To: design team
Subject: kick-off, dancing light-up toy robot

A consumer toy brand wants a dancing, light-up toy robot for children from three years. We design it and it is made under contract, 200,000 a year. It sells as an inexpensive gift, so cost ranks just behind safety.

**What it does**
- Switched on, it plays a tune, rocks from foot to foot and swings both arms, at 60 beats a minute.
- Each beat carries it about 13 mm sideways. It must stay within 50 mm of its start, so that it does not dance off a table.
- Its eyes light up, and its hands throw coloured spots around a dim room.

**Limits**
- At most 225 mm high, 210 mm wide and 90 mm deep, arms included. At most 450 g with cells.
- AA cells at 4.5 V, 2.3 W at most, three hours from a fresh set.
- White, teal and black, without spray painting.

**What children do to it**
- Lean on the head with 110 N; press the face with 70 N.
- Pull a foot down with 70 N or sideways with 67 N.
- Bend anything that stands up from the head with 20 N at its tip.
- Force an arm with 0.45 N m at the shoulder.
- Hold a limb while it dances. Nothing may break, and it must dance again without repair.
- Poke fingers in. Where a leg enters the body, no gap may open to 5 mm.

EN 71-1 and EN 62115 apply. The battery door must need a tool, and its fastener must stay with the door.

**The maker**
A toy moulder with a hand assembly line. Moulds should open straight; every side core needs a good reason. Workers have screwdrivers, small presses and soldering irons, and no time for adjustment.

## Design

The dance decides the machine. I need a sideways step, a rocking body and two swinging arms at 60 rpm, from 2.3 W that also feeds sound and lamps. At 4.5 V that is 0.5 A. I allow 0.21 A for the motor, 0.15 A for sound and about 0.1 A for lamps.

A second motor for the arms would be easy to lay out. It would add some 0.2 A, or 0.9 W, and break the budget. So one motor does everything.

**One motor, a step and a swing**

For a sideways step the legs must swing sideways, so the cranks, gears and motor all lie front to back. Each leg hangs on a crank pin with 3 mm throw, and a slot lower down rides on a fixed peg. The crank stands 16 mm from the centreline; the peg is 7.5 mm further out and 33 mm lower. As the pin goes round, the leg leans between 8 and 18 degrees. At the two moments in a turn when both feet share the weight, the ankle is 31.9 and 38.3 mm off centre. Each foot carries the weight for half a turn, so a turn gives about 2 × 6.4 = 13 mm. The two cranks stand half a turn apart: one leg lengthens as the other shortens, about 5 mm between the ankles over a 71 mm stance, which rocks the body about four degrees each way. Reversing the motor every three turns keeps the dance within about 40 mm.

The ankles are free on 3 mm steel pins. The mouth of each boot limits the roll to 10 degrees each way, so the soles can lie flat while the body rocks.

A third crank between the other two lifts a slider by 6 mm. A pin on each side works a fork 11.6 mm from the shoulder axis: atan(3/11.6) is 14.5 degrees each way. The arms swing between 8.5 and 37.5 degrees forward.

**Torque, and a child who holds on**

The weight on one leg takes 3.8 N × 3 mm = 11 mN m at the crank. With scrubbing soles, arms and friction I estimate 30 mN m. A stock 130 motor gives 0.6 mN m at 0.25 A; under this lighter load it turns at about 6,500 rpm, so I need 108:1. A worm stage would save gears, but at about 40 % efficiency it leaves 0.6 × 108 × 0.4 = 26 mN m, too little. Four spur stages, 9:36 and three times 12:36, at 65 % give 42 mN m, and about 60 rpm against the 30 mN m needed. The three compound gears are identical, so one mould serves them all. They are acetal, module 0.5, loose on 2 mm steel pins.

Ahead of the cranks sits a slip clutch: six cones on a 5.2 mm radius, pressed home by a small spring. Lifted, the spring gives about 11 N, and with friction on the 40-degree flanks the clutch lets go near 11 × 5.2 × 1.68 = 96 mN m. The motor stalls at roughly 117 mN m on fresh cells, so the clutch goes first. On weak cells the order can reverse. A resettable fuse in the motor's circuit is there for that, but the stall current is then lower too, so it must be tested on weak cells.

A forced arm needs its own release. Its lever is a slit acetal ring with two teeth in notches of the arm's hub, meant to slip at about 0.11 N m. An arm of 25 g centred 40 mm from the axis needs only 10 mN m, so normal swings never trip it. Past the swing, a lug meets the end of a window in the chest. At 15 mm radius it takes 0.45/0.015 = 30 N.

The sideways pull on a boot is the hardest load. With the crank pin at its lowest, the sole is 103 mm below it and the peg 30 mm. So 67 N becomes 67 × 103/30, or about 230 N, on the peg and 163 N on the pin. The 5 mm acetal pin sees about 163 × 3.5/12.1 = 47 MPa above its root, where acetal yields near 60; a 4 mm pin would see nearly double and break. The 6 mm ABS peg, standing alone, would reach 230 × 3.9/20.8 = 43 MPa, about where ABS yields. A plate screwed across the ends of the pegs brings that to between 11 and 16 MPa, depending on how firmly it holds them, and the same plate keeps the legs and slider in place. The legs are PA6, for toughness.

**Getting it into a 90 mm body**

Three AA cells can nest in a triangle or stand side by side. The triangle is about 12.5 mm deeper. Side by side the toy is 81 mm deep, so the triangle would take it to 93 mm. They stand in a row in the back, under a cover with two hooks and one waisted M2.5 screw, held captive by the cover's web and driven into a brass insert.

Head, chest and pelvis form one front and one rear ABS shell, 1.6 mm thick, parted in one plane. The shoulder journals, crown and ears are trapped in that seam. Colour sets the other splits: belt, crown, ear discs, hoops and soles in teal, visor in black, each moulded in its colour.

Each hand is a clear polycarbonate dome of 31 flat facets. Behind each facet a lenslet has the lamps at its focus, so three lamps can throw 93 spots.

At 200,000 a year nearly everything is injection moulded, with draft along a straight pull. Arms and boots are split in halves so that they mould as open shells. Battery contacts are stamped, and the clutch shaft, with its collar, is cold headed. Motor, speaker, slide switch, pins and tapping screws are stock.

**Leads and assembly**

The front shell lies on its face and nearly everything goes in from behind: belt from outside, then visor with eyes, gearbox, slider, arms, legs, retaining plate, main board and switch cap. The gear pins are pressed into the case, so they stand upright while the lid goes on. A slot in the retaining plate shows the timing of the middle crank.

Leads from the hands run through the hollow shoulder journals, and clips keep them off the mechanism. Only cell and speaker leads cross to the rear shell; spare loops in the head let a worker plug them in while the shells lie apart. Plug families differ, except that the three lamp plugs fit each other's sockets. The eyes still need a family of their own; until then the light test must catch a swap. Eight screws open the back for repair.

**Check against the brief**

- Size: met, 189 × 81 × 201 mm against 210 × 90 × 225, with the arms at their furthest forward; rocking adds a few millimetres of height.
- Mass: 340 g is an estimate from similar toys. Arms and screws run heavy, and I expect nearer 390 g. Under 450 g, to be confirmed on the scales.
- 60 beats, 13 mm a beat, within 50 mm: met on paper, with 60 rpm at the estimated load and 40 mm in three turns. Nothing measures speed or place, and the reversals are only timed, so the pace on weak cells and the drift over a whole tune are to be tested.
- Tune, eyes and spots: provided; brightness to be tested.
- 4.5 V and 2.3 W: not shown yet. The budget gives 0.5 × 4.5 = 2.25 W, but on an estimated motor load, so the current must be measured. A stall draws 0.85 × 4.5 = 3.8 W until the fuse trips. That is over: the bridge must limit the motor's current, unless the buyer exempts a stall.
- Three hours: needs 1.5 Ah at 0.5 A, to be tested.
- Colours without spraying: all are moulded in, but the eye lenses are blue; the buyer must agree, or they change to teal.
- Head, 110 N: even on one crank pin, where the push of the peg raises it to about 118 N, this is 118 × 3.5/12.1 = 34 MPa; the shells are to be tested.
- Face, 70 N: about 18 MPa in the visor's screw ears; to be tested.
- Foot, 70 N down: 22 MPa in the crank pin; joints to be tested. Foot, 67 N sideways: pin and peg hold by calculation if the plate across the pegs stays stiff, but the strips beside the leg's slot carry bending plus the push of the peg. That is the weak spot, to be tested once its stress is worked out and, if need be, the strips are widened. The crank's bearings are to be tested too: with the pin overhung, the lid takes about 305 N and the far end of the crank's stub, in the case, about 140 N.
- Antenna, 20 N: I estimate it yields near 45 N; to be tested.
- Arm, 0.45 N m: 30 N on the lug, to be tested.
- Held limbs: clutch and detent provide for it; slip torques and wear to be tested.
- Gap beside the leg: too close to call. At the edge of the slot in the shells the leg swings 4.1 mm, clears the edge by 0.4 mm and has about 0.3 mm of play from pin and peg, 4.8 mm in all. With the peg only 32 mm below the crank it would be about 5.2 mm; a peg lower still would shorten the step. Just 0.2 mm is spare for moulding tolerances. They must be added up, and the slot's edge moved nearer the leg if they take more; then a 5 mm probe must confirm it on moulded parts. The open space between boot rim and hip also changes as it dances and needs a finger probe.
- Battery door: met, as the screw needs a driver and its 2.5 mm thread can't slip through the web's 2.2 mm hole. EN 71-1 and EN 62115: to be tested.
- Straight-pull moulds: largely met. The soles are cemented on, ABS to ABS, because a screw would put a hole across the pull in each boot half. That saves four side cores and four screws; the joint is to be tested with the 70 N pull.
- Workers' tools: boots, soles, ear discs, speaker and leads need glue, which the maker doesn't list; ask whether the line can handle it.
- Cost: not costed. The 31 tapping screws are the labour I would attack first.

design.py (build123d, millimetres) builds the pieces and their assembly, and ends with product, the parts list, where each made piece names the folder of its shop programs. Its other words: bodies: what moves as one, the first standing still; joins: how the copies of a body hold; joints: a tree, each at 0 in the pose drawn; holds_by: the pair that keeps a setting, or hand, or load; flexible: thin and springy; stops: copies that meet at the end of a range; loops: pins that close a linkage; couples: gears, screws, belts and cables; springs: their two ends; cables: drawn only; order: each copy with the way it comes from, and how far; show: about six seconds of the product at work; set: formed after fitting; along: threaded on before the wire is fixed; yearly: how many are made in a year; spec: the ratings, loads, sizes and flows of such a product; drives: what moves each axis; tools: tool points with their payload. Part 1 of 3:

FILE: design.py
"""Dancing light-up toy robot. It faces -y; its left hand is at +x.

One motor turns three crank wheels through four spur stages and a slip clutch. The outer two, half a turn apart, each
work a slotted leg, so that the boots slide apart and together while the body rocks, which steps it 13 mm sideways
a turn; the motor reverses every three turns, so it dances to and fro. The middle one lifts a slider that swings both arms.
"""
import functools
import math
from bisect import bisect
from itertools import accumulate

from build123d import *


def sin(degrees):
    return math.sin(math.radians(degrees))


def cos(degrees):
    return math.cos(math.radians(degrees))


def tan(degrees):
    return math.tan(math.radians(degrees))


# Moulding
WALL = 1.6  # body shells
THIN = 1.5  # limbs, trim and gearbox
RIB = 1.2
DRAFT = 1
PIN_DRAFT = 0.6  # ribs, bosses and bores
SEAM_DRAFT = 1.5  # where a skin meets its seam
GAP = 0.1  # between mouldings that lie on each other
PLAY = 0.25  # on the diameter of a moulded running fit
PRESS = 0.04  # on the diameter of a bore that takes a knurl; the knurl itself stands 0.2 larger and is drawn plain
PIN_LONG = 0.5  # an ISO 2338 pin of these lengths may be so much longer
FRONT, REAR = -1, 1
LEFT, RIGHT = 1, -1
SIDES = (LEFT, RIGHT)
OUTER, INNER = 1, -1  # halves of a boot

# Pan-head tapping screws: thread, length, pilot, clearance hole, boss, counterbore
BIG_D, BIG_L, BIG_PILOT, BIG_HOLE, BIG_BOSS, BIG_WELL = 2.6, 8, 2.1, 2.9, 5.2, 5.4
SMALL_D, SMALL_L, SMALL_PILOT, SMALL_HOLE, SMALL_BOSS, SMALL_WELL = 2.2, 6.5, 1.8, 2.5, 4.4, 4.7
SPIGOT = 1.5  # a boss reaches so far past the seam into its socket
SEAT = SPIGOT + WALL  # seam to the screw's head

# Trunk, as rows of height, half width, depth in front of the seam, fullness (2 is an ellipse)
PELVIS = [(44, 3, 3, 2), (45, 10.5, 10, 2), (49, 21.5, 20.5, 2.1), (56, 32.5, 28.5, 2.2), (65, 39.5, 32.7, 2.35), (74, 42, 33.8, 2.5), (79.5, 41.5, 33.8, 2.55), (84, 36, 31, 2.6)]
WAIST = [(76, 37.8, 33, 2.6), (101, 37.8, 33, 2.6)]
CHEST = [(92, 39.2, 35, 3), (99, 41, 38.5, 3.7), (108, 41.5, 41, 4), (117, 41.5, 40.3, 4.3), (125, 41.5, 36.5, 4.4), (132, 41.5, 29.5, 4.4), (138, 41.2, 18, 4.2), (141, 40.5, 9, 4), (142, 40, 3, 4)]
NECK = [(122, 34, 32, 2.6), (131, 30.5, 27.5, 2.5), (138, 27.3, 23.5, 2.3), (143, 26.8, 22, 2.3), (152, 26.8, 21.5, 2.3)]
BACK_DEPTH = {"pelvis": 0.88, "waist": 0.9, "chest": 0.76, "neck": 0.9}  # of the depth in front
CHEST_HEM = 94.3  # lower edge of the armour
NECKLINE = [(0, 116.6), (10.5, 120.2, 30), (19, 125, 20), (25, 130, 20), (30, 136, 20), (35.5, 143), (35.5, 150)]
COLLAR_SINK, COLLAR_TOP = 1.4, 131
STERNUM = (105, 117.5, 1.6, 0.8)  # groove: from, to, half width, depth
PAD = [(28.6, 122.6, 0.8), (34.8, 131.3, 0.8), (38.3, 125.4, 0.8), (33.7, 118.8, 0.8)]
PAD_RISE = 1.3
LOUVRES = [[(32.5, 112.2), (37.2, 108.4), (37.2, 106.2), (30.6, 109.2)], [(30, 108.2), (37.2, 104.9), (36.3, 102.6), (28.1, 105.3)]]
GILL, GILL_STEP, GILLS = [(23.4, 98), (27.3, 103.9), (28.3, 103.5), (24.6, 98)], (2.1, -0.6), 5
LOUVRE_PANEL, LOUVRE_RISE, LOUVRE_DEPTH = [(32.3, 113.8, 1), (38.2, 109, 1), (38, 101.2, 2), (33.6, 96.8, 2), (21.4, 96.8, 1)], 0.5, 0.4
HIP_PLATES = [[(8, 72.8), (15, 72.8), (29, 75.3), (40, 78), (47, 79.2), (47, 82.4), (15, 82.4), (8, 79.5)], [(8, 57), (27.5, 63.2), (40, 69.3), (47, 72.5), (47, 78.2), (40, 77), (29, 74.3), (15, 71.8), (8, 71.8)]]
PLATE_RISE = 0.8
CODPIECE = [(45.2, 2, 13), (47, 4, 22), (51, 6.5, 29.5), (56, 8.5, 33.6), (62, 10, 36), (68, 10.5, 36.8), (74, 10.5, 36.8)]  # height, half width of its face, depth
CODPIECE_BEVEL, CODPIECE_NOTCH, NOTCH_DEPTH = 5.5, [(3.2, 43), (3.2, 48.6), (1.8, 50.2)], 1.2

# Belt
BELT_TOP, BELT_END = CHEST_HEM - 0.2, -5.5
BELT_HEM = [(42, 89.6), (33.3, 88), (24, 86.2), (13, 84.7), (8.3, 84.2)]
SHIELD = [(0, 108.8), (7, 106.9, 12), (17.4, 106.4, 0.8), (15, 91)]
GRILLE_SLOTS, GRILLE_PITCH, GRILLE_W, GRILLE_FROM, GRILLE_TO = 5, 4.6, 2.4, 96.2, 103
BUCKLE_Z, BUCKLE_D, BUCKLE_FACE, BUCKLE_NECK = 76.8, 16.8, -39, 12
BUCKLE_BROW, BUCKLE_LINES = 42, (2, 3.3)  # lean of its brow; grooves, up the brow
STUD_Z, STUD_D = 85.6, 8.4
BELT_SCREW_X, BELT_SCREW_Z, BELT_SCREW_Y = 27.5, 90.5, -19

# Head, as rows of distance from the seam, half width, top, bottom, fullness, straight part, lean
HEAD_MID = 165
HEAD_FRONT = [(0, 36.8, 200, 139, 2.2, 0, 0), (4, 36.7, 199.7, 139.15, 2.2, 0.2, 0.5), (11, 36.5, 198.2, 139.6, 2.15, 1.2, 1.5), (20, 36.2, 194.2, 140.6, 2.1, 5, 4), (27, 35.9, 190.7, 141.5, 2.03, 9.5, 6), (31, 35.6, 189.8, 142, 2, 11.5, 6.5), (34.3, 35.3, 189.5, 142.4, 2, 11.5, 8)]
HEAD_REAR = [(0, 36.8, 200, 139, 2.2, 0, 0), (4, 36.4, 199.7, 139.15, 2.2, 0, 0), (11, 34.2, 197.8, 140.2, 2.2, 0, 0), (19, 29, 192.8, 143, 2.2, 0, 0), (26, 20, 184, 149, 2.15, 0, 0), (29.3, 10, 174.5, 156.5, 2, 0, 0), (30, 3, 168, 162, 2, 0, 0)]
FACE_Y, FACE_Z, FACE_LEAN = -31, 166, 6
VISOR_W, VISOR_H, VISOR_BULGE = 64.4, 41.4, 1.6
VISOR_LAP, VISOR_BACK = 0.9, -14.5
VISOR_SCREWS, VISOR_EAR = (190.5, 141.5), (8, 2, 2.4)  # ears: width, thickness, reach past the screw
VISOR_TAB, TAB_FLOOR = [(4.3, 12.2, 1.5), (6, 22)], 0.7  # recess over the eyes, from the middle of the face
EYE_X, EYE_W, EYE_H, EYE_LINES, EYE_PITCH = 13.5, 14.4, 23, 10, 2.1
EYE_POST_X, EYE_BOARD_Y, EYE_BOARD = 26, -21, (58, 10, 3)
CROWN_D, CROWN_TOP, CROWN_FOOT, CROWN_RADII = 31, 200.3, 193, (58, 35)
CROWN_LUG = (2, 5, 1.3)  # reach, width, thickness
BROW = (1.0, 0.4)  # ridge from the crown to the rim: width, rise
EAR_Z, EAR_D, EAR_SPLIT, EAR_FACE = 165, 31, 37.4, 40.3
EAR_KEY, EAR_HOOK, EAR_PEG = (7, 13), (33.1, 35.55, 2.4), 3  # key y by z; hook from x, to x, reach; peg
DISC_D, DISC_RISE, DISC_LINE = 23, 5.4, (8.3, 3.7)  # groove: radius, height of its floor
ANTENNA_FOOT, ANTENNA_LEAN = (0.5, 174), 26
ANTENNA = [(0, 6.6, 2.8), (7, 6.2, 3.3), (16, 4.6, 3), (27, 2.4, 2), (29.5, 1.5, 1.3), (30.2, 0.5, 0.45)]  # along, half width, half thickness
SPINE = [(-2, 152), (2, 152), (3.3, 159), (3.3, 168), (8, 176.5, 4), (8.8, 184.5), (3.5, 187), (-1, 181), (-3.3, 174), (-3.3, 159)]  # carries the antenna through its ear ring
SPINE_CORES = [[(-1, 156, 0.6), (1, 156, 0.6), (1.6, 162.3, 0.6), (-1.6, 162.3, 0.6)], [(-1.4, 167.7, 0.6), (1.6, 167.7, 0.6), (3, 174.2, 0.6), (-1.2, 174.2, 0.6)]]
KEY_CORES = [[(-1.6, z, 0.6), (1.6, z, 0.6), (1.6, z + 2.4, 0.6), (-1.6, z + 2.4, 0.6)] for z in (159.9, 167.7)]
SPINE_X, SPINE_FADE = 33.9, (8, 16)  # the spine's back; where along the stalk and how steeply it runs out

# Speaker and switch as sold
SPEAKER_D = 28  # outside diameter
SPEAKER_H = 5  # depth over all
SPEAKER_RIM = 2  # width of the gasket on the rim
SPEAKER_RIM_H = 0.6  # gasket thickness
SPEAKER_TRAY = 2.6  # basket depth, rim to floor
SPEAKER_FLOOR = 22  # diameter of the basket's floor
SPEAKER_CUP = 13.5  # magnet cup diameter
SPEAKER_VENT = 2.2  # vents in the floor
SLIDE_SWITCH_L = 12.7  # body length along the travel
SLIDE_SWITCH_W = 6.9  # body width
SLIDE_SWITCH_H = 8  # body height, along the lever
SLIDE_SWITCH_TURN = 0  # 0: lever up from the board, 90: lever level with the board
SLIDE_SWITCH_MID = 4.0  # height of the body's middle above the board
SLIDE_SWITCH_LEVER = 4  # how far the lever stands out
SLIDE_SWITCH_LEVER_X = 4  # lever size along the travel
SLIDE_SWITCH_LEVER_Y = 3  # lever size across
SLIDE_SWITCH_TRAVEL = 4  # travel from one position to the next
SLIDE_SWITCH_WAYS = 2  # positions
SLIDE_SWITCH_PINS = [[-4.7, 0], [0, 0], [4.7, 0]]  # pins' places on the board, x and y
SLIDE_SWITCH_PEGS = []  # x of the frame's solder legs, if it has them
SLIDE_SWITCH_PIN = 1.2  # pin width

# Back of the head
SPEAKER_Z, SPEAKER_Y = 174, 17
VENTS = [(-8, 12), (-4, 18), (0, 20), (4, 18), (8, 12)]
SWITCH_Z, SWITCH_WELL, SWITCH_FLOOR, SWITCH_HOLE, KNOB = 153, (19, 10), 21, 1.6, (7, 6, 24.5)

# Main board, on two posts in the neck of the front shell
BOARD_T, MAIN_Y, MAIN_BOARD, MAIN_Z, MAIN_POST_X = 1, 3, (48, 28, 4), 143, 20.5
PLUGS = {"XH": (2.5, 7), "PH": (2, 6), "ZH": (1.5, 4.5), "PicoBlade": (1.25, 4.2)}  # pitch, height; only the three lamp plugs fit each other's sockets
SOCKETS = {"cells": (14.5, 10, "XH"), "motor": (0, -10.2, "PH"), "speaker": (-11.5, 10.5, "PicoBlade"), "eyes": (-18.5, 10.5, "ZH"), "left hand": (12, -10.5, "ZH"), "right hand": (-12, -10.5, "ZH")}
WIRE_D, WIRE_PITCH, CLIP_L = 0.9, 1.2, 3
BOARD_REST = (8.5, 133.8, 3)  # pegs of the gearbox lid behind the lower sockets: x, z, diameter
HAND_CLIP, MOTOR_CLIP, BAY_CLIPS = (12, 112), (0, 96), [(-15.6, 88), (19.5, 116)]

# Cell bay for three IEC LR6 (AA) cells, 14.5 x 50.5 at most
CELL_D, CELL_L, CELL_PITCH, CELL_Y = 14.3, 50.3, 15.6, 23
BAY_HALF, BAY_FLOOR, BAY_FROM, BAY_TO = 23.3, 15.6, 66.5, 122
CONTACT_T, CONTACT_H, CONTACT_W, EYELET_H = 0.4, 8.4, 12, 0.8
TAG_W, TAG_BEND, TAG_TAIL, TAG_HOLE = 2.4, 0.2, {"end": 3.4, "bridge": 1.6}, (2.3, 1)  # hole: along the tail, diameter
TAG_FOLD = BAY_FLOOR - THIN - 0.05 - CELL_Y
CELL_SPRING_D, CELL_SPRING_WIRE, CELL_SPRING_COILS, CELL_SPRING_FREE = 4.5, 0.45, 4, 8.2
EYELET_D = CELL_SPRING_D - 2 * CELL_SPRING_WIRE + PRESS
CELL_SPRING_L = BAY_TO - BAY_FROM - CELL_L - EYELET_H
BACK_Y, COVER_HALF, COVER_FROM, COVER_TO, COVER_RISE, COVER_SCREW_Z = 27.5, 28, 60, 130, 6.5, 55.8
COVER_TAB_X, COVER_TAB_W, COVER_TAB_L = 12, 8, 2
CAPTIVE_D, CAPTIVE_PITCH, CAPTIVE_L, CAPTIVE_THREAD, CAPTIVE_WAIST, CAPTIVE_HEAD = 2.5, 0.45, 10, 4, 1.8, (5, 2.1)  # the cover's waisted screw
COVER_EAR, COVER_WEB, WEB_HOLE, THREAD_ROOM = (7, 6), 1.5, 2.2, 3  # ear: width, height; the thread is larger than the hole in the web
INSERT_D, INSERT_L = 3.5, 4
SHELL_SCREWS = [(24.5, 187.4, 45), (34.3, 133, 0), (36.6, 75, 0), (11, 52, -70)]  # x, z, the way of its tie rib

# Gear train, module 0.5: 9:36 and three times 12:36, 108:1
MODULE, BACKLASH, SHIFT = 0.5, 0.05, 0.3
PINION_TEETH, SMALL_TEETH, WHEEL_TEETH, CRANK_TEETH = 9, 12, 36, 32
FACE, PINION_FACE, LAYER = 2.5, 3.5, 3
SHAFT_D, SHAFT_L, SHAFT_Y, SHAFT_HOLE = 2, 18, -26, 2.15
CRANK_Z, ZIGZAG = 106, 52
FIRST_PITCH, STAGE_PITCH, CRANK_X = MODULE * (PINION_TEETH + WHEEL_TEETH) / 2 + 0.05, MODULE * (SMALL_TEETH + WHEEL_TEETH) / 2, MODULE * CRANK_TEETH
GEAR_AT = [(0, CRANK_Z - STAGE_PITCH * (1 + 2 * cos(ZIGZAG))), (STAGE_PITCH * sin(ZIGZAG), CRANK_Z - STAGE_PITCH * (1 + cos(ZIGZAG))), (0, CRANK_Z - STAGE_PITCH)]
GEAR_Y, CLUTCH_Y, WHEEL_Y = -24.5, -12.3, -11.6
SHAFT_SEAT, SHAFT_GRIP, SHAFT_PRESS = 4.3, 2.9, 0.02  # a gear shaft in the case: least depth, pressed length, interference
GEAR_GATE_D, GATE_ROOM_D, GATE_ROOM_L = 3, 3.3, 0.5  # ring gate on a compound gear's pinion; pocket for its stub in the lid's thrust boss
SHAFT_FEET = [min(SHAFT_Y, GEAR_Y + k * LAYER - 0.2 - SHAFT_SEAT) for k in range(len(GEAR_AT))]
MOTOR_Y, MOTOR_Z = -16, GEAR_AT[0][1] - FIRST_PITCH
MOTOR_D, MOTOR_FLATS, MOTOR_L, MOTOR_SHAFT_L, MOTOR_TAG_X = 20.1, 15.1, 25, 9.5, 6.6  # 130 can
PINION_REACH = 9  # from the can to the far face of the pinion
TIP_POCKET_D, TIP_ROOM = 3, 1  # in the case, round and beyond the tip of the motor's shaft
MOTOR_CUP, MOTOR_WINDOW = MOTOR_Y + MOTOR_L + 0.2, 10.6  # the window takes a rear bearing boss of up to 10
CRADLE = [(4.2, 22, -1.6, -0.4), (8.4, 22, 3.8, 5), (3.4, 4.6, -12, -6)]  # ribs round the can: from x, to x, from z, to z
DOGS, DOG_R, DOG_D, DOG_H, DOG_CONE = 6, 5.2, 2.9, 0.9, 40
CLUTCH_HUB_D = 14.6  # the arm crank's plain hub, which holds the sockets of the cones
CLUTCH_SPRING_D, CLUTCH_SPRING_WIRE, CLUTCH_SPRING_COILS, CLUTCH_SPRING_L, CLUTCH_SPRING_FREE = 3.5, 0.5, 7, 7.6, 10
COLLAR_D, COLLAR_L, KNURL_L = 4.2, 1, 3.8
THROW, YOKE_PIN_D, HIP_PIN_D, CRANK_SHOULDER_D, CRANK_DISC_D, CRANK_STUB_D, CRANK_STUB_L = 3, 4, 5, 6.6, 13, 6, 4.4
CASE_FRONT, CASE_SEAM, CASE_BEVEL = -27, -8, 4
CASE_BACK = CASE_SEAM + THIN
THRUST_Y, END_FLOAT = CASE_SEAM - 0.2, 0.2  # floor of a leg crank's pocket, which runs on a boss of the case
BEARING_RIB = (1.5, -100, -20, 58)  # on the lid, round a leg crank: thickness; from, through and to so many degrees above the level
CASE = [(13.5, 57.9, 6.5), (21.5, 72, 12), (21.5, 93), (26.8, 99, 9), (26.8, 117.3, 9)]
LID = [(3.5, 52.2, 3), (7, 55.8, 3), (24, 55.8, 4), (28.5, 72, 10), (28.5, 108, 6), (17.5, 136, 4)]
CASE_SCREWS, MOUNT_SCREWS = [(0, 55.4), (24, 90)], [(14, 132), (18.5, 58.8)]
MOUNT_RIBS = [(90, 7), (-45, 14)]  # way and length

# Legs and slider
PEG_X, PEG_Z, PEG_D = 23.5, 73, 6
GUIDE_Z, GUIDE_D = (91, 121), 5.4
SLIDER_FROM, SLIDER_TO, LEG_HALF, SHANK_HALF, KNEE = -6, -3.1, 3.6, 5, -44
PLATE_Y, PLATE_T = LEG_HALF + 0.3, 2
YOKE_HALF, WING, POST_FROM, POST_TO, POST_HALF = 7.8, (-3.5, 5), 27.8, 31, 3.5  # wing: from z, to z about the shoulder
PLATE_WINDOW = [(6.5, 82.5, 2), (22, 82.5, 2), (19, 97, 2), (6.5, 97, 2)]
LEG_OUTLINE = [(-4.7, 4.7, 4.7), (4.7, 4.7, 4.7), (4.7, -10, 10), (6.8, -23, 10), (6.8, -44, 10), (3, -74), (-1, -77, 2), (-4.3, -71, 3), (-2.6, -47, 8), (-6.8, -39.5, 6), (-6.8, -23, 10), (-4.7, -10, 10)]
LEG_WEB = 3
LEG_POCKETS = [[(-2.7, -4.6, 1), (2.7, -4.6, 1), (2.7, -11, 8), (4, -23.6, 1), (-4, -23.6, 1), (-2.7, -11, 8)], [(-1.4, -42.5, 0.5), (3, -42.5, 0.5), (-0.3, -57, 0.3), (-1, -57, 0.3), (-0.2, -47, 3)], [(3.9, -47.5, 0.3), (1.5, -67.5, 0.8), (-1.7, -67.5, 0.8), (3.2, -47.5, 0.3)], [(-2, -69.8, 1), (0.6, -69.8, 1), (0, -72.8, 0.8), (-1.8, -72.8, 0.8)]]
SHANK_EDGES = [((6.8, -44), (3, -74)), ((-2.6, -47), (-4.3, -71))]
ANKLE_AT, ANKLE_EYE, ANKLE_PIN_D, ANKLE_PIN_L, ANKLE_ROLL = (2.9, -74.4), 8, 3, 16, 10
LEG_SLOT = ([(23.45, 40), (40.6, 40), (34.1, 66), (22.45, 58)], SHANK_HALF + 0.5)  # its inner edge follows the leg, so that no gap opens to 5 mm

# Boots, from the underside of the sole: rows of height, front, back, half width, fullness
ANKLE_Z = 32
FOOT = [(2, -40, 22.5, 21.3, 3), (7.5, -40, 22.5, 21.3, 3), (10.5, -39.9, 21.3, 21.2, 3), (13, -39.5, 16, 20.7, 2.9), (16, -38.2, 4, 19.3, 2.6), (20, -35, -4, 16, 2.3), (23.3, -29, -10, 9.5, 2.1), (24.6, -23, -16, 3, 2)]
SHAFT = [(6, -20, 20, 18.5, 2.6), (16, -20, 20.5, 19, 2.6), (25, -19.3, 19.5, 18.3, 2.5), (34, -17.3, 16.8, 16.5, 2.4), (43, -14, 13, 13.6, 2.3), (53, -9.5, 8, 9.5, 2.2)]
BOOT_TOP, BOOT_SLANT, BOOT_DECK = 45.5, 20, 39.5
TOE_CAP, CAP_RISE = [(-45, 13), (-27, 13, 5), (-21, 18, 4), (-21, 28), (-45, 28)], 0.5
TONGUE, TONGUE_RISE, TONGUE_BARS = [(5.8, 21), (1.6, 42)], 1.2, (27, 29.5, 32, 34.5)
SIDE_PANEL, PANEL_RISE = [(-11, 11.4), (-12, 23, 8), (-2, 35, 10), (26, 36), (26, 11.4)], 1.6
PANEL_SLITS, SLIT_Z, SLIT = (1, 4.5, 8), 32, (4.4, 1.1, 70, 0.4)  # on the outer panel: y, z; length, width, lean, depth
ANKLE_DISC, DISC_FACE = (6, 19.3, 18), {OUTER: 24.8, INNER: 22}  # y, z, diameter
BOOT_PEGS, BOOT_PEG_D = [(-30, 15), (14.2, 25)], 2.2
SOLE_FLOOR = FOOT[0][0]
SOLE_WAVE = [(0, 10.4), (10, 10.8), (19, 12), (28, 9.6), (38, 8.8), (60, 9.4), (90, 11), (120, 9), (150, 9.6), (180, 10.5)]  # degrees from the toe, height of the rim

# Arms, from the middle of the shoulder's root: u outward, w up
SHOULDER_X, SHOULDER_Z, ROOT_R = 42, 120.5, 19.6
HOOP_IN, HOOP_OUT, HOOP_R = (6.2, 0.24), (12.2, 0.4), 22  # u and slope of its two faces; crown
GUARD = [(HOOP_OUT[0], 20.6, 0), (15, 19.8, 0.2), (17.8, 16.6, 1), (20.3, 10.5, 2), (21.5, 3, 2.5)]  # u, radius, w; as slanted as the hoop
GUARD_PANEL, GUARD_RISE = [(15.6, 1, 1), (30, -1), (35, 23), (24.4, 23)], 0.45
LIMB = [(11, -5.5, 10, 52), (17.5, -11, 9.2, 47), (22.6, -15.9, 9.5, 41), (27, -22.5, 13, 27), (30, -31.5, 16.2, 14), (31.5, -41, 17.4, 7), (31.8, -43.7, 17.5, 6)]  # u, w, radius, lean
ELBOW = (22.4, -15.7, 10.6, 41, 3)  # ring: u, w, radius, lean, width
ARM_BANDS = [(26.2, -21, 30), (28.6, -26.5, 20), (30.4, -33.5, 12)]  # u, w, lean
ARM_BOSS = (30, -33.2, 8.6, 18.4)  # u, w, diameter, face
CUFF_U, CUFF_W, CUFF_LEAN, CUFF_R = 32.4, -48.8, 6, 20.4
DOME_R, DOME_DROP, DOME_FLANGE = 16.8, 11, (18.2, 1.5, 2.8)
DOME_FLATS = 34.6  # across the flange, to clock it
FACETS = [(0, 1, 0), (22, 6, 0), (39, 6, 30), (44, 6, 0), (61, 12, 15)]  # degrees from the pole, count, start
LENS_T, LAMP_H, REFRACTION = 2.6, 0.8, 1.585  # a lenslet at its middle; a lamp above its board; polycarbonate
HAND_BOARD_D, HAND_BOARD_FLATS, HAND_BOARD_H = 29, 27.4, 5
JOURNAL_D, JOURNAL_BORE, JOURNAL_L, FLANGE_R, BEARING_X = 12, 7, 4.3, 8.5, 38
FLANGE_T, HUB_D, BEAD_D, BEAD_L = 1.5, 11, 11.8, 1  # inside the chest
LEVER_R, LEVER_T, LEVER_RING_R, LEVER_SLIT, LEVER_PIN_D, LEVER_PIN_L, ARM_MEAN = 11.6, 3, 7.6, 1.5, 4, 5.6, 23
FORK_FROM, FORK_TO, PRONG = 9.2, 14.2, 2.6
DETENT_AT, DETENT_DEPTH, DETENT_RAMP = 30, 0.6, 35  # degrees each side of the slit, depth, degrees of flank
STOP_FROM, STOP_TO, STOP_SPAN, STOP_L, STOP_PLAY = 12.5, 17.5, 22, 2.8, 1.5  # lug under the journal: radii, degrees, length, degrees past the swing
ARM_SCREWS = [(17, -10.5), (29.6, -30)]
HOOP_BARB = (8.3, 4, 0.8)  # u, width, height

CRANK_TURN = 2 * 360 / CRANK_TEETH
BOOT_ROLL = {LEFT: 8, RIGHT: 13}
ARM_SWING = math.degrees(math.atan(THROW / LEVER_R))


# ---------------------------------------------------------------- outlines and lofts

AXES = {"X": lambda u, v, t: (t, u, v), "Y": lambda u, v, t: (u, t, v), "Z": lambda u, v, t: (u, v, t)}


def both(corners):
    """A whole outline from its half at +x."""
    return [*corners, *((-c[0], *c[1:]) for c in reversed(corners) if c[0])]


def flipped(corners, side):
    return [(side * c[0], *c[1:]) for c in corners]


def oblong(u0, u1, v0, v1, r=0):
    return [(u0, v0, r), (u1, v0, r), (u1, v1, r), (u0, v1, r)]


def slot(u, v, wide, high):
    return oblong(u - wide / 2, u + wide / 2, v - high / 2, v + high / 2, min(wide, high) / 2)


def spoke(u, v, angle, near, far, wide):
    """A strip that points away from (u, v)."""
    return [(u + r * cos(angle) - s * sin(angle), v + r * sin(angle) + s * cos(angle)) for r, s, _ in oblong(near, far, -wide / 2, wide / 2)]


def outline(corners, grow, place):
    """A closed wire through corners (u, v, radius), offset outward by grow."""
    points = [Vector(c[0], c[1]) for c in corners]
    turn = math.copysign(1, sum(p.cross(q).Z for p, q in zip(points, points[1:] + points[:1])))
    runs = []
    for i, p in enumerate(points):
        a, b = (p - points[i - 1]).normalized(), (points[(i + 1) % len(points)] - p).normalized()
        out_a, out_b, bend = Vector(a.Y, -a.X) * turn, Vector(b.Y, -b.X) * turn, a.cross(b).Z * turn
        tip = p + (out_a + out_b) * (grow / (1 + a.dot(b)))
        if len(corners[i]) > 2 and corners[i][2]:
            r = max(corners[i][2] + grow * math.copysign(1, bend), 0.1)
            leg = r * abs(bend) / (1 + a.dot(b))
            centre = tip - a * leg - out_a * math.copysign(r, bend)
            runs.append([tip - a * leg, centre + (tip - centre).normalized() * r, tip + b * leg])
        else:
            runs.append([tip])
    edges = []
    for run, following in zip(runs, runs[1:] + runs[:1]):
        if len(run) == 3:
            edges.append(Edge.make_three_point_arc(*(place(p.X, p.Y) for p in run)))
        if (following[0] - run[-1]).length > 1e-6:
            edges.append(Edge.make_line(place(run[-1].X, run[-1].Y), place(following[0].X, following[0].Y)))
    return Wire(edges)


def prism(corners, a, b, draft=PIN_DRAFT, grow=0, along="Y"):
    """An outline drawn at a and extruded to b, narrowing by its draft."""
    start = outline(corners, grow, lambda u, v: AXES[along](u, v, a))
    if not draft:
        return Solid.extrude(Face(start), AXES[along](0, 0, b - a))
    return Solid.make_loft([start, outline(corners, grow - abs(b - a) * tan(draft), lambda u, v: AXES[along](u, v, b))], ruled=True)


def peg(u, v, d, a, b, draft=PIN_DRAFT, along="Y"):
    """A round pin or hole of diameter d at a that narrows toward b by its draft."""
    plane = Plane(AXES[along](u, v, a), x_dir=AXES[along](cos(40), sin(40), 0), z_dir=AXES[along](0, 0, b - a))
    if not draft:
        return Solid.make_cylinder(d / 2, abs(b - a), plane)
    return Solid.make_cone(d / 2, d / 2 - abs(b - a) * tan(draft), abs(b - a), plane)


def pilot(u, v, d, a, b, along="Y"):
    """A cored hole with a lead-in at its mouth a."""
    way = math.copysign(1, b - a)
    return peg(u, v, d + 0.04, a, b, 0.5, along).fuse(peg(u, v, d + 1, a - way * 0.1, a + way * 0.7, 45, along))


def lead_clip(x, z, leads, a, b):
    """Two fingers that stand from a to b and hold so many leads side by side."""
    off = (leads * WIRE_PITCH + RIB) / 2 - GAP
    return [prism(slot(x + side * off, z, RIB, CLIP_L), b, a, -PIN_DRAFT) for side in SIDES]


def turned(profile, plane):
    """An outline (radius, height) revolved about the plane's normal."""
    return Solid.revolve(Face(outline(profile, 0, lambda r, h: plane.from_local_coords((r, 0, h)))), 360, Axis(plane.origin, plane.z_dir))


def facing(x, y, z, way):
    """A plane whose normal lies along y."""
    return Plane((x, y, z), x_dir=(cos(50), 0, sin(50)), z_dir=(0, way, 0))


def eased(rows, count):
    """Rows at even steps, on curves that pass through the given ones and never overshoot them."""
    steps = [math.dist(a[:4], b[:4]) for a, b in zip(rows, rows[1:])]
    rates = [[(v - u) / h for u, v in zip(a, b)] for a, b, h in zip(rows, rows[1:], steps)]
    slopes = [rates[0], *([2 * p * q / (p + q) if p * q > 0 else 0 for p, q in zip(a, b)] for a, b in zip(rates, rates[1:])), rates[-1]]
    out = []
    for i in range(count):
        s, k = i * sum(steps) / (count - 1), 0
        while k < len(steps) - 1 and s > steps[k]:
            s, k = s - steps[k], k + 1
        t, h = s / steps[k], steps[k]
        out.append([(1 + 2 * t) * (1 - t) ** 2 * a + t * (1 - t) ** 2 * h * p + t * t * (3 - 2 * t) * b + t * t * (t - 1) * h * q for a, b, p, q in zip(rows[k], rows[k + 1], slopes[k], slopes[k + 1])])
    return out


def spaced(fine, count):
    """Points at even steps along a fine polyline, and that step."""
    run = [0, *accumulate(math.dist(a, b) for a, b in zip(fine, fine[1:]))]
    spots = [(min(bisect(run, s := run[-1] * k / count), len(run) - 1) - 1, s) for k in range(count + 1)]
    return [tuple(a + (b - a) * (s - run[i]) / (run[i + 1] - run[i]) for a, b in zip(fine[i], fine[i + 1])) for i, s in spots], run[-1] / count


def full(value, n):
    return math.copysign(abs(value) ** (2 / n), value) if abs(value) > 1e-9 else 0


def arch(half, depth, n, place, count=16):
    """The D-shaped section of a half shell: it stands on the seam, leans in from it, and runs 1.5 past it."""
    lean = min(tan(SEAM_DRAFT), 0.3 * half / depth)
    fine = [((half - lean * depth * (rise := full(sin(t / 2), n))) * full(cos(t / 2), n), depth * rise) for t in range(361)]
    points, step = spaced([(half + 1.5 * lean, -1.5), *fine, (-half - 1.5 * lean, -1.5)], count)
    ways = [(Vector(place(-lean, way)) - Vector(place(0, 0))) * step for way in (1, -1)]
    points = [Vector(place(*p)) for p in points]
    return Wire([Edge.make_spline(points, ways, parameters=list(range(count + 1)), scale=False), Edge.make_line(points[-1], points[0])])


def oval_points(half, above, below, n, straight=0, count=28):
    fine = [(math.copysign(straight, cos(t)) + (half - straight) * full(cos(t), n), (above if sin(t) > 0 else below) * full(sin(t), n)) for t in (k - 89.5 for k in range(360))]
    return spaced([(0, -below), *fine, (0, -below)], count)[0][:-1]


def loop(points):
    return Wire([Edge.make_spline([Vector(p) for p in points], periodic=True, parameters=list(range(len(points) + 1)))])


def grown(size, grow):
    return size + grow * min(1, size / 6)


def stretched(heights, widest, grow):
    """Heights of a body's rows when both its ends move out by grow."""
    return [z + grow * (z - widest) / abs((heights[0] if z < widest else heights[-1]) - widest) if z != widest else z for z in heights]


def before(solid, plane):
    """What lies on the normal's side of the plane."""
    return solid.split(plane, Keep.TOP)


def seam(way, past=0.0):
    """The seam between front and rear, facing that half."""
    return Plane((0, -way * past, 0), x_dir=(1, 0, 0), z_dir=(0, way, 0))


def seam_away(plane, way):
    """The same plane, turned so that a revolved face's own seam falls in the other half."""
    return Plane(plane.origin, x_dir=(0, -way, 0), z_dir=plane.z_dir)


def reach(solid, start, way):
    """How far from start the solid's last face lies."""
    return max((point - Vector(start)).dot(Vector(way)) for point, _ in solid.find_intersection_points(Axis(start, way)))


def mirrored(part, side):
    return part if side == LEFT else part.mirror(Plane.YZ)


# ---------------------------------------------------------------- head and trunk

FACE_PLANE = Plane((0, FACE_Y, FACE_Z), x_dir=(1, 0, 0), z_dir=(0, -cos(FACE_LEAN), -sin(FACE_LEAN)))
VISOR = slot(0, FACE_Z, VISOR_W, VISOR_H)
COVER = oblong(-COVER_HALF, COVER_HALF, COVER_FROM, COVER_TO, 8)
PLINTH = oblong(-COVER_HALF - 1, COVER_HALF + 1, COVER_FROM - 1, COVER_TO + 5, 9)
# Through a rear half: socket, clearance hole, counterbore
SCREW_WAY = [(0, -1), (BIG_BOSS / 2 + 0.5, -1), (BIG_BOSS / 2 + GAP, 0.4), (BIG_BOSS / 2 + GAP, SPIGOT), (BIG_HOLE / 2, SPIGOT), (BIG_HOLE / 2, SEAT), (BIG_WELL / 2, SEAT), (BIG_WELL / 2 + 0.35, 35), (0, 35)]
CELL_X = (-CELL_PITCH, 0, CELL_PITCH)
# Contact plates: middle, length, the face that the cells see, the way it looks
CONTACTS = [(-CELL_PITCH, CONTACT_W, BAY_FROM, 1), (CELL_PITCH / 2, CONTACT_W + CELL_PITCH, BAY_FROM, 1), (-CELL_PITCH / 2, CONTACT_W + CELL_PITCH, BAY_TO, -1), (CELL_PITCH, CONTACT_W, BAY_TO, -1)]


@functools.cache
def trunk(name, way, grow=0.0):
    """Front or rear half of the pelvis, waist, chest or neck, offset by grow."""
    rows, widest, count = {"pelvis": (PELVIS, 74, 22), "waist": (WAIST, 88, 2), "chest": (CHEST, 117, 20), "neck": (NECK, 138, 8)}[name]
    deep = 1 if way == FRONT else BACK_DEPTH[name]
    rows = [(z, grown(half, grow), grown(depth * deep, grow), n) for z, (_, half, depth, n) in zip(stretched([r[0] for r in rows], widest, grow), rows)]
    body = Solid.make_loft([arch(half, depth, n, lambda s, d: (s, way * d, z)) for z, half, depth, n in eased(rows, count)])
    if name == "chest":
        body = before(body, Plane((0, 0, CHEST_HEM - grow), z_dir=(0, -way * sin(DRAFT), cos(DRAFT))))
    return before(body, seam(way, 1 if grow < -THIN else 0))


@functools.cache
def head(way, grow=0.0):
    rows = HEAD_FRONT if way == FRONT else HEAD_REAR
    deep = 1 if way == FRONT else 1 + grow / rows[-1][0]
    rows = [(y * deep - (grow < -THIN and not y), grown(half, grow), grown(top - HEAD_MID, grow), grown(HEAD_MID - bottom, grow), *rest) for y, half, top, bottom, *rest in rows]
    return Solid.make_loft([loop([(x, way * (y + z * tan(lean)), HEAD_MID + z) for x, z in oval_points(half, above, below, n, straight)]) for y, half, above, below, n, straight, lean in eased(rows, 14)])


def codpiece(grow=0.0):
    rows = [(z + grow * (z == CODPIECE[-1][0]), half + grow / 2, depth + grow) for z, half, depth in CODPIECE[2 if grow else 0:]]
    sections = [both([(half, -depth), (half + CODPIECE_BEVEL, CODPIECE_BEVEL - depth), (half + CODPIECE_BEVEL + 0.8, -2)]) for _, half, depth in eased(rows, 10)]
    return Solid.make_loft([Wire.make_polygon([(x, y, z + (y + 2) * tan(DRAFT) * (2 * k / 9 - 1)) for x, y in corners]) for k, ((z, _, _), corners) in enumerate(zip(eased(rows, 10), sections))])


def layer(body, corners, way, draft=DRAFT, grow=0):
    """The part of a body that lies within an outline, seen along the pull."""
    return body & prism(corners, -way * 2, way * 46, draft, grow)


def armour(way, grow):
    """The chest with its neckline, and the collar that lies a step lower within it."""
    inside = 1 if grow else 0
    plate = trunk("chest", way, grow).cut(prism(both(NECKLINE), way * 46, -way * 2, 2, 0.8 - grow))
    collar = layer(trunk("chest", way, grow - COLLAR_SINK), oblong(-31 - inside, 31 + inside, 111 - inside, COLLAR_TOP + grow + 1.4), way, 2.5)
    return [plate, collar]


def ear_seats(way, grow):
    """The round seats on the sides of the head."""
    r, seats = EAR_D / 2 + grow, []
    for side in SIDES:
        face = Plane((side * (EAR_SPLIT - 0.05 + grow), 0, EAR_Z), z_dir=(side, 0, 0))
        seat = before(turned([(0, -10), (r + 0.7, -10), (r - 0.1, 1), (0, 1)], seam_away(face, way)), seam(way, 1 if grow else 0))
        seats.append(before(seat, Plane(face.origin, z_dir=(-side, -way * tan(PIN_DRAFT), 0))))
    return seats


def hollow(way):
    """The room inside a body shell, before bosses and ribs."""
    with BuildPart() as room:
        add([trunk(name, way, -WALL) for name in ("pelvis", "waist", "neck")] + armour(way, -WALL))
        if way == FRONT:
            add([codpiece(-WALL), before(head(way, -WALL), FACE_PLANE.reverse())])
        else:
            add(prism(PLINTH, BACK_Y, 12, -2, -WALL))
            add(prism(oblong(-50, 50, 40, 160), BACK_Y - WALL, 50, 0), mode=Mode.SUBTRACT)
            add(head(way, -WALL))
        add(ear_seats(way, -WALL))
    return room.part


def skin(way):
    """The outside of a body shell, with its raised plates."""
    with BuildPart() as body:
        add([trunk(name, way) for name in ("pelvis", "waist", "neck")] + armour(way, 0))
        add([layer(trunk("pelvis", way, PLATE_RISE), flipped(plate, side), way, PIN_DRAFT) for plate in HIP_PLATES for side in SIDES])
        if way == FRONT:
            notch = prism(both(CODPIECE_NOTCH), -2, -40, -DRAFT).cut(Pos(0, NOTCH_DEPTH, 0) * codpiece())
            add([codpiece().cut(notch), *(layer(trunk("chest", way, PAD_RISE), flipped(PAD, side), way, DRAFT, 0.5) for side in SIDES)])
            add([layer(trunk("chest", way, LOUVRE_RISE), flipped(LOUVRE_PANEL, side), way, DRAFT, 0.5) for side in SIDES])
            rim = head(way).faces().sort_by(Axis.Y)[0].edges()
            add(head(way).fillet(1.2, rim))
            add(head(way, BROW[1]) & prism(oblong(-BROW[0] / 2, BROW[0] / 2, -30, -CROWN_D / 2 + 1), 188, 202, 0, along="Z"))
        else:
            add([prism(PLINTH, BACK_Y + 3, 12, -2), prism(slot(0, COVER_SCREW_Z + 3, 11, 15), BACK_Y + 3, 19, -2)])
            add(prism(oblong(-50, 50, 40, 160), BACK_Y, 50, 0), mode=Mode.SUBTRACT)
            add(head(way))
        add(ear_seats(way, 0))
    return body.part


def stop_window(way):
    """Under each shoulder: its end stops the arm's lug just past the swing."""
    turn = ARM_SWING + STOP_PLAY + (ARM_MEAN if way == FRONT else STOP_SPAN - ARM_MEAN)
    near, far = STOP_FROM - 0.5, STOP_TO + 0.7
    corners = [(-1, far), (far * tan(turn / 2), far, far - 1), (far * sin(turn), far * cos(turn)), (near * sin(turn), near * cos(turn)), (-1, near * cos(turn) - 0.2)]
    return [(way * y, SHOULDER_Z - z, *r) for y, z, *r in corners]


def seam_notches(way, grow=0.0):
    """Openings that the two shells share: crown, ears, shoulders and legs."""
    notches = [peg(0, 0, CROWN_D + 2 * (GAP + grow), CROWN_FOOT - grow, 206, 0, "Z"), prism(SPINE, SPINE_X - 0.3 - grow, 41, 0, GAP + grow, "X")]
    lead_in = [(way * y, SHOULDER_Z + up * (JOURNAL_D / 2 + z)) for y, z, up in ((-1, 0.85, 1), (2, -0.35, 1), (2, -0.35, -1), (-1, 0.85, -1))]
    for side in SIDES:
        notches += [
            prism(oblong(-EAR_KEY[0] / 2, EAR_KEY[0] / 2, EAR_Z - EAR_KEY[1] / 2, EAR_Z + EAR_KEY[1] / 2), side * 33, side * 41, 0, GAP + grow, "X"),
            peg(0, SHOULDER_Z, JOURNAL_D + PLAY + 2 * grow, side * (BEARING_X - 1), side * 46, 0, "X"),
            prism(lead_in, side * (BEARING_X - 1), side * 46, 0, grow, "X"),
            prism(stop_window(way), side * (BEARING_X + 0.5), side * 46, 0, grow, "X"),
            prism(flipped(LEG_SLOT[0], side), -way * 2, way * (LEG_SLOT[1] + grow), PIN_DRAFT, grow),
        ]
    return notches


def shared_fittings(way):
    """Inside both shells: the shoulder bearings and the shelves under the crown."""
    fittings = []
    for side in SIDES:
        fittings += [
            prism(flipped(oblong(BEARING_X, 45, SHOULDER_Z - 8, SHOULDER_Z + 8), side), -way * 2, way * 30, -PIN_DRAFT),
            prism(flipped(oblong(12.5, CROWN_D / 2 + CROWN_LUG[0] + 1.1, CROWN_FOOT - WALL, 202), side), -way * 2, way * 25, -PIN_DRAFT),
        ]
    return fittings


def crown_lugs(grow=0.0):
    return prism(oblong(-CROWN_D / 2 - CROWN_LUG[0] - grow, CROWN_D / 2 + CROWN_LUG[0] + grow, -CROWN_LUG[1] / 2 - grow, CROWN_LUG[1] / 2 + grow), CROWN_FOOT, CROWN_FOOT + CROWN_LUG[2] + grow, 0, along="Z")


def shell_screws():
    return [(side * x, z, 90 - side * (90 - angle)) for x, z, angle in SHELL_SCREWS for side in SIDES]


def buckle_window(a, b, grow):
    return [peg(0, BUCKLE_Z, BUCKLE_D + 2 * grow, a, b, DRAFT), prism(both([(BUCKLE_NECK / 2, BUCKLE_Z), (BUCKLE_NECK / 2, 82), (8.6, 84.6), (8.6, 85.5)]), a, b, DRAFT, grow)]


def visor_opening():
    """The face's opening, which flares to the rim."""
    return FACE_PLANE.location * prism(slot(0, 0, VISOR_W, VISOR_H), -0.3, 7, -9, along="Z")


def make_front_shell():
    outside, room = skin(FRONT), hollow(FRONT)
    mounts, belt_screws = both(MOUNT_SCREWS), [(side * BELT_SCREW_X, BELT_SCREW_Z) for side in SIDES]
    board_posts = [(side * MAIN_POST_X, MAIN_Z) for side in SIDES]
    posts = [(x, z, SPIGOT) for x, z, _ in shell_screws()] + [(x, z, CASE_SEAM) for x, z in mounts]
    with BuildPart() as inside:
        add(room)
        add(shared_fittings(FRONT), mode=Mode.SUBTRACT)
        add([peg(x, z, BIG_BOSS, top, -45, -PIN_DRAFT) for x, z, top in posts], mode=Mode.SUBTRACT)
        add([prism(spoke(x, z, angle, 1.6, 14, RIB), -0.5, -32, -PIN_DRAFT) for x, z, angle in shell_screws()], mode=Mode.SUBTRACT)
        add([prism(flipped(spoke(*at, angle, 1.6, length, RIB), side), CASE_SEAM - 0.5, -36, -PIN_DRAFT) for at, (angle, length) in zip(MOUNT_SCREWS, MOUNT_RIBS) for side in SIDES], mode=Mode.SUBTRACT)
        add([peg(0, z, SMALL_BOSS, VISOR_BACK - VISOR_EAR[1], -32, -PIN_DRAFT) for z in VISOR_SCREWS], mode=Mode.SUBTRACT)
        add([peg(x, z, SMALL_WELL + 2 * THIN, BELT_SCREW_Y, -35, -PIN_DRAFT) for x, z in belt_screws], mode=Mode.SUBTRACT)
        add([peg(x, z, SMALL_BOSS, MAIN_Y - BOARD_T, -32, -PIN_DRAFT) for x, z in board_posts], mode=Mode.SUBTRACT)
        add([prism(flipped(spoke(MAIN_POST_X, MAIN_Z, -20, 1.6, 8, RIB), side), -0.5, -20, -PIN_DRAFT) for side in SIDES], mode=Mode.SUBTRACT)
    with BuildPart() as shell:
        add(outside)
        add(inside.part, mode=Mode.SUBTRACT)
        add([peg(x, z, BIG_BOSS, SPIGOT, -0.3, 0) for x, z, _ in shell_screws()])
        add([peg(x, z, SMALL_BOSS, MAIN_Y - BOARD_T, -0.3, 0) for x, z in board_posts])
        add(visor_opening(), mode=Mode.SUBTRACT)
        # Sternum groove, louvres and gills
        low, high, half, deep = STERNUM
        add(Solid.make_loft([Wire.make_polygon([(x, y - depth, z) for x, y in ((0, deep), (2 * half, -deep), (-2 * half, -deep))]) for z, depth in ((low, 40.9), (111, 40.9), (high, 40.1))], ruled=True), mode=Mode.SUBTRACT)
        gills = [[(x + k * GILL_STEP[0], z + k * GILL_STEP[1] * (z > GILL[0][1])) for x, z in GILL] for k in range(GILLS)]
        add([prism(flipped(corners, side), -20, -42, -PIN_DRAFT, -0.12).cut(trunk("chest", FRONT, -LOUVRE_DEPTH)) for corners in LOUVRES + gills for side in SIDES], mode=Mode.SUBTRACT)
        # Behind the belt: sound window, buckle window, screw pockets
        add(prism(oblong(-12, 12, GRILLE_FROM + 1, GRILLE_TO + 1, 1.5), -34, -45, -DRAFT), mode=Mode.SUBTRACT)
        add(buckle_window(-42, -29, 0.3), mode=Mode.SUBTRACT)
        add([peg(x, z, SMALL_WELL, BELT_SCREW_Y - THIN, -35, -PIN_DRAFT) for x, z in belt_screws], mode=Mode.SUBTRACT)
        add([peg(x, z, SMALL_HOLE, BELT_SCREW_Y + 1, BELT_SCREW_Y - 2, 0) for x, z in belt_screws], mode=Mode.SUBTRACT)
        add([*seam_notches(FRONT), crown_lugs(GAP)], mode=Mode.SUBTRACT)
        add([pilot(x, z, BIG_PILOT, top, max(3.5 - reach(outside, (x, 0, z), (0, -1, 0)), top - 17) if z < 180 else top - BIG_L) for x, z, top in posts], mode=Mode.SUBTRACT)
        add([pilot(0, z, SMALL_PILOT, VISOR_BACK - VISOR_EAR[1], VISOR_BACK - SMALL_L - 0.6) for z in VISOR_SCREWS], mode=Mode.SUBTRACT)
        add([pilot(x, z, SMALL_PILOT, MAIN_Y - BOARD_T, MAIN_Y - SMALL_L - 2) for x, z in board_posts], mode=Mode.SUBTRACT)
    return shell.part


def contact_tag_hole(x, z, way, a, b):
    return prism(oblong(x - 1.6, x + 1.6, *sorted((z + way * 1.4, z - way * (CONTACT_T + GAP)))), a, b, -PIN_DRAFT)

def make_rear_shell():
    bay = oblong(-BAY_HALF, BAY_HALF, BAY_FROM + 1, BAY_TO - 1, 0.5)
    well = slot(0, SWITCH_Z, *SWITCH_WELL)
    with BuildPart() as inside:
        add(hollow(REAR))
        add(shared_fittings(REAR), mode=Mode.SUBTRACT)
        add([peg(x, z, BIG_WELL + 2 * RIB + 0.2, -2, 35, -PIN_DRAFT) for x, z, _ in shell_screws()], mode=Mode.SUBTRACT)
        add([prism(flipped(spoke(*SHELL_SCREWS[1][:2], 143, 2, 5.3, 5.6), side), -2, 30, -PIN_DRAFT) for side in SIDES], mode=Mode.SUBTRACT)  # ties to the neckline
        add(prism(oblong(-BAY_HALF - THIN, BAY_HALF + THIN, BAY_FROM - 2, BAY_TO + 2, 1.5), BAY_FLOOR - THIN, 30, -PIN_DRAFT), mode=Mode.SUBTRACT)
        add(peg(0, COVER_SCREW_Z, 2 * INSERT_D, BACK_Y - INSERT_L - RIB - THIN, 30, -PIN_DRAFT), mode=Mode.SUBTRACT)
        add([finger for x, z in BAY_CLIPS for finger in lead_clip(x, z, 1, BAY_FLOOR - 1, BAY_FLOOR - THIN - 2.4)], mode=Mode.SUBTRACT)
        add(prism(well, SWITCH_FLOOR - THIN, 32, -PIN_DRAFT, THIN), mode=Mode.SUBTRACT)
        seat = SPEAKER_D / 2 + GAP
        add(turned([(seat + 0.1, -2.5), (seat + RIB + 0.1, -2.5), (seat + RIB + 0.4, 15), (seat - 1.8, 15), (seat - 1.5, 0), (seat, 0)], facing(0, SPEAKER_Y, SPEAKER_Z, REAR)), mode=Mode.SUBTRACT)
    with BuildPart() as shell:
        add(skin(REAR))
        add(inside.part, mode=Mode.SUBTRACT)
        add([*seam_notches(REAR), crown_lugs(GAP)], mode=Mode.SUBTRACT)
        add([turned(SCREW_WAY, facing(x, 0, z, REAR)) for x, z, _ in shell_screws()], mode=Mode.SUBTRACT)
        # Cell bay, with dividers and a T-slot for each contact plate
        add(prism(bay, BAY_FLOOR, 30, -PIN_DRAFT), mode=Mode.SUBTRACT)
        add([prism(oblong(x - 0.55, x + 0.55, BAY_FROM + 8, BAY_TO - 8), BAY_FLOOR - 0.5, CELL_Y - 2) for x in (-CELL_PITCH / 2, CELL_PITCH / 2)])
        for x, length, z, way in CONTACTS:
            add(prism(oblong(x - length / 2 - GAP, x + length / 2 + GAP, *sorted((z + way * GAP, z - way * (CONTACT_T + 0.03)))), CELL_Y - CONTACT_H / 2, 30, -PIN_DRAFT), mode=Mode.SUBTRACT)
            add(prism(oblong(x - length / 2 + 1.3, x + length / 2 - 1.3, *sorted((z, z + way * 2))), CELL_Y - CONTACT_H / 2, 30, -PIN_DRAFT), mode=Mode.SUBTRACT)
            add(contact_tag_hole(x, z, way, BAY_FLOOR - 3, CELL_Y - CONTACT_H / 2 + 0.1), mode=Mode.SUBTRACT)
        add([prism(oblong(side * COVER_TAB_X - COVER_TAB_W / 2, side * COVER_TAB_X + COVER_TAB_W / 2, COVER_TO - THIN - COVER_TAB_L - 0.3, COVER_TO), BACK_Y - WALL - 0.5, 30, 0, 0.2) for side in SIDES], mode=Mode.SUBTRACT)
        add([peg(0, COVER_SCREW_Z, INSERT_D - PRESS, BACK_Y + 1, BACK_Y - INSERT_L - RIB, 0), peg(0, COVER_SCREW_Z, INSERT_D + 0.8, BACK_Y + 0.1, BACK_Y - 0.5, 45)], mode=Mode.SUBTRACT)
        # Speaker vents and switch well
        add([prism(slot(0, SPEAKER_Z + z, wide, 2), SPEAKER_Y + 3, 33, -DRAFT) for z, wide in VENTS], mode=Mode.SUBTRACT)
        add(prism(well, SWITCH_FLOOR, 32, -DRAFT), mode=Mode.SUBTRACT)
        run = (KNOB[0] + SLIDE_SWITCH_TRAVEL) / 2 + 0.5  # the switch, not the window, ends the travel
        add(prism(oblong(-run, run, SWITCH_Z - KNOB[1] / 2, SWITCH_Z + KNOB[1] / 2, 1), SWITCH_FLOOR - 2, SWITCH_FLOOR + 1, 0, 0.2), mode=Mode.SUBTRACT)
    return shell.part


def make_belt():
    band = both([(42, BELT_TOP), *BELT_HEM])
    middle = -WAIST[0][2]
    with BuildPart() as belt:
        add(before(layer(trunk("waist", FRONT, THIN + GAP), band, FRONT, PIN_DRAFT), seam(FRONT, BELT_END)))
        add(layer(trunk("chest", FRONT, THIN + GAP), both(SHIELD), FRONT, DRAFT, 0.7))
        add([trunk("waist", FRONT, GAP), trunk("chest", FRONT, GAP)], mode=Mode.SUBTRACT)
        add([prism(slot(GRILLE_PITCH * (k - GRILLE_SLOTS // 2), (GRILLE_FROM + GRILLE_TO) / 2, GRILLE_W, GRILLE_TO - GRILLE_FROM), -45, -35, DRAFT) for k in range(GRILLE_SLOTS)], mode=Mode.SUBTRACT)
        # Buckle: a dome with a flat brow, on a neck with a ringed stud
        add(prism(both([(BUCKLE_NECK / 2, BUCKLE_Z), (BUCKLE_NECK / 2, 82), (8.4, 84.6), (8.4, 85.2)]), middle - GAP, middle - THIN - 0.2, 0))
        rise = middle - BUCKLE_FACE
        dome = turned([(0, 0), (BUCKLE_D / 2, 0), (BUCKLE_D / 2 - 0.15, rise - 1.6, 3), (0, rise)], facing(0, middle - GAP, BUCKLE_Z, FRONT))
        add(before(dome, Plane((0, BUCKLE_FACE + 0.5, BUCKLE_Z + 1.5), z_dir=(0, cos(BUCKLE_BROW), -sin(BUCKLE_BROW)))))
        for y, z in ((BUCKLE_FACE + 0.5 + up * sin(BUCKLE_BROW), BUCKLE_Z + 1.5 + up * cos(BUCKLE_BROW)) for up in BUCKLE_LINES):
            add(prism([(y - 0.4, z - 0.05), (y + 0.5, z), (y + 0.5, z + 1)], -3.6, 3.6, 0, along="X"), mode=Mode.SUBTRACT)
        add(turned([(0, -1), (BUCKLE_D / 2 - 2, -1), (BUCKLE_D / 2 - 2.2, rise - 3, 2), (0, rise - 2)], facing(0, middle, BUCKLE_Z, FRONT)).split(Plane((0, BUCKLE_FACE + 2.6, BUCKLE_Z + 1.3), z_dir=(0, cos(BUCKLE_BROW), -sin(BUCKLE_BROW)))), mode=Mode.SUBTRACT)
        add(turned([(0, 0), (STUD_D / 2, 0), (STUD_D / 2 - 0.4, 1.9), (STUD_D / 2 - 1.5, 1.9), (STUD_D / 2 - 1.9, 1.2), (1.5, 1.2), (1.1, 1.8), (0, 1.8)], facing(0, middle - 0.9, STUD_Z, FRONT)))
        for side in SIDES:
            add(peg(side * BELT_SCREW_X, BELT_SCREW_Z, SMALL_BOSS, BELT_SCREW_Y - THIN, -33, -PIN_DRAFT) & trunk("waist", FRONT, 0.8))
            add(pilot(side * BELT_SCREW_X, BELT_SCREW_Z, SMALL_PILOT, BELT_SCREW_Y - THIN, BELT_SCREW_Y - SMALL_L - 0.6), mode=Mode.SUBTRACT)
    return belt.part


def eye(side, a, b, grow=0.0):
    """An eye's oval, through the face from a to b before its seat."""
    def rim(h):
        shrink = grow - (h - a) * tan(DRAFT)
        return Wire([Edge.make_ellipse(EYE_H / 2 + shrink, EYE_W / 2 + shrink, Plane((side * EYE_X, FACE_Y - h, FACE_Z), x_dir=(0, 0, 1), z_dir=(0, 1, 0)))])
    return Solid.make_loft([rim(a), rim(b)], ruled=True)


def make_visor():
    crown = (VISOR_W / 2) ** 2 / (2 * VISOR_BULGE)
    with BuildPart() as visor:
        add(before(prism(VISOR, VISOR_BACK, FACE_Y - 4, PIN_DRAFT, VISOR_LAP + 0.15), FACE_PLANE.reverse()))
        glass = turned([(0, -0.5), (VISOR_W / 2 + 1, -0.5), (VISOR_W / 2 + 1, 0.3), (VISOR_W / 4, VISOR_BULGE + 0.4, crown), (0, VISOR_BULGE + 0.4)], FACE_PLANE)
        add(glass & FACE_PLANE.location * prism(slot(0, 0, VISOR_W, VISOR_H), -1, 4, 9, -0.1, "Z"))
        wide, thick, past = VISOR_EAR
        add([prism(both([(wide / 2, FACE_Z), (wide / 2, z + math.copysign(past, z - FACE_Z), 3)]), VISOR_BACK, VISOR_BACK - thick, 0) for z in VISOR_SCREWS])
        add(before(prism(VISOR, VISOR_BACK + 1, FACE_Y - 4, PIN_DRAFT, VISOR_LAP - RIB), FACE_PLANE.offset(-RIB).reverse()), mode=Mode.SUBTRACT)
        add([peg(side * EYE_POST_X, FACE_Z, SMALL_BOSS, EYE_BOARD_Y, FACE_Y + 0.7, -PIN_DRAFT) for side in SIDES])
        add([eye(side, -4, 5, 0.15) for side in SIDES], mode=Mode.SUBTRACT)
        add(FACE_PLANE.location * prism(both(VISOR_TAB), TAB_FLOOR, 4, -15, along="Z"), mode=Mode.SUBTRACT)
        add([peg(0, z, SMALL_HOLE, VISOR_BACK + 1, VISOR_BACK - thick - 1, 0) for z in VISOR_SCREWS], mode=Mode.SUBTRACT)
        add([pilot(side * EYE_POST_X, FACE_Z, SMALL_PILOT, EYE_BOARD_Y, FACE_Y + 1.5) for side in SIDES], mode=Mode.SUBTRACT)
    return visor.part


def make_eye_lens():
    """Both striped eyes on one plate, which the eye board holds against the visor."""
    face = VISOR_BULGE - 0.1
    with BuildPart() as lens:
        add(prism(slot(0, FACE_Z, 2 * EYE_POST_X + 8, EYE_H + 5), FACE_Y + 5, FACE_Y - 2, -8) & FACE_PLANE.location * prism(oblong(-40, 40, -20, 20), -RIB, -2 * RIB, 0, along="Z"))
        add([before(before(eye(side, -4, 5), FACE_PLANE.offset(-RIB - 0.3)), FACE_PLANE.offset(face).reverse()) for side in SIDES])
        add([before(peg(side * EYE_POST_X, FACE_Z, SMALL_BOSS + 2.4, EYE_BOARD_Y, FACE_Y, -PIN_DRAFT), FACE_PLANE.offset(-RIB - 0.3).reverse()) for side in SIDES])
        add([before(eye(side, -5, 5, -RIB), FACE_PLANE.offset(face - THIN).reverse()) for side in SIDES], mode=Mode.SUBTRACT)
        add([peg(side * EYE_POST_X, FACE_Z, SMALL_BOSS + 0.2, EYE_BOARD_Y + 1, FACE_Y, -PIN_DRAFT) for side in SIDES], mode=Mode.SUBTRACT)
        lines = [EYE_PITCH * (k - (EYE_LINES - 1) / 2) for k in range(EYE_LINES)]
        add([FACE_PLANE.location * prism([(v - 0.7, face + 0.1), (v + 0.7, face + 0.1), (v + 0.25, face - 0.45), (v - 0.25, face - 0.45)], -25, 25, 0, along="X") for v in lines], mode=Mode.SUBTRACT)
    return lens.part


def crown_cap(grow):
    """The top of the head, curved more from front to back than across."""
    across, along = CROWN_RADII
    top, drop = CROWN_TOP + grow, along - math.sqrt(along ** 2 - 18 ** 2)
    side = [Edge.make_three_point_arc((0, -18, top - drop), (0, 0, top), (0, 18, top - drop))]
    corners = [(0, 18, top - drop), (0, 18, top - 15), (0, -18, top - 15), (0, -18, top - drop)]
    axis = Axis((0, 0, CROWN_TOP - across), (0, 1, 0))
    return Solid.revolve(Face(Wire(side + [Edge.make_line(a, b) for a, b in zip(corners, corners[1:])])).rotate(axis, -25), 50, axis)


def make_crown():
    with BuildPart() as crown:
        add([peg(0, 0, CROWN_D, CROWN_FOOT, 202, DRAFT, "Z") & crown_cap(0), crown_lugs()])
        add(peg(0, 0, CROWN_D - 2 * THIN, CROWN_FOOT - 1, 202, DRAFT, "Z") & crown_cap(-THIN), mode=Mode.SUBTRACT)
    return crown.part
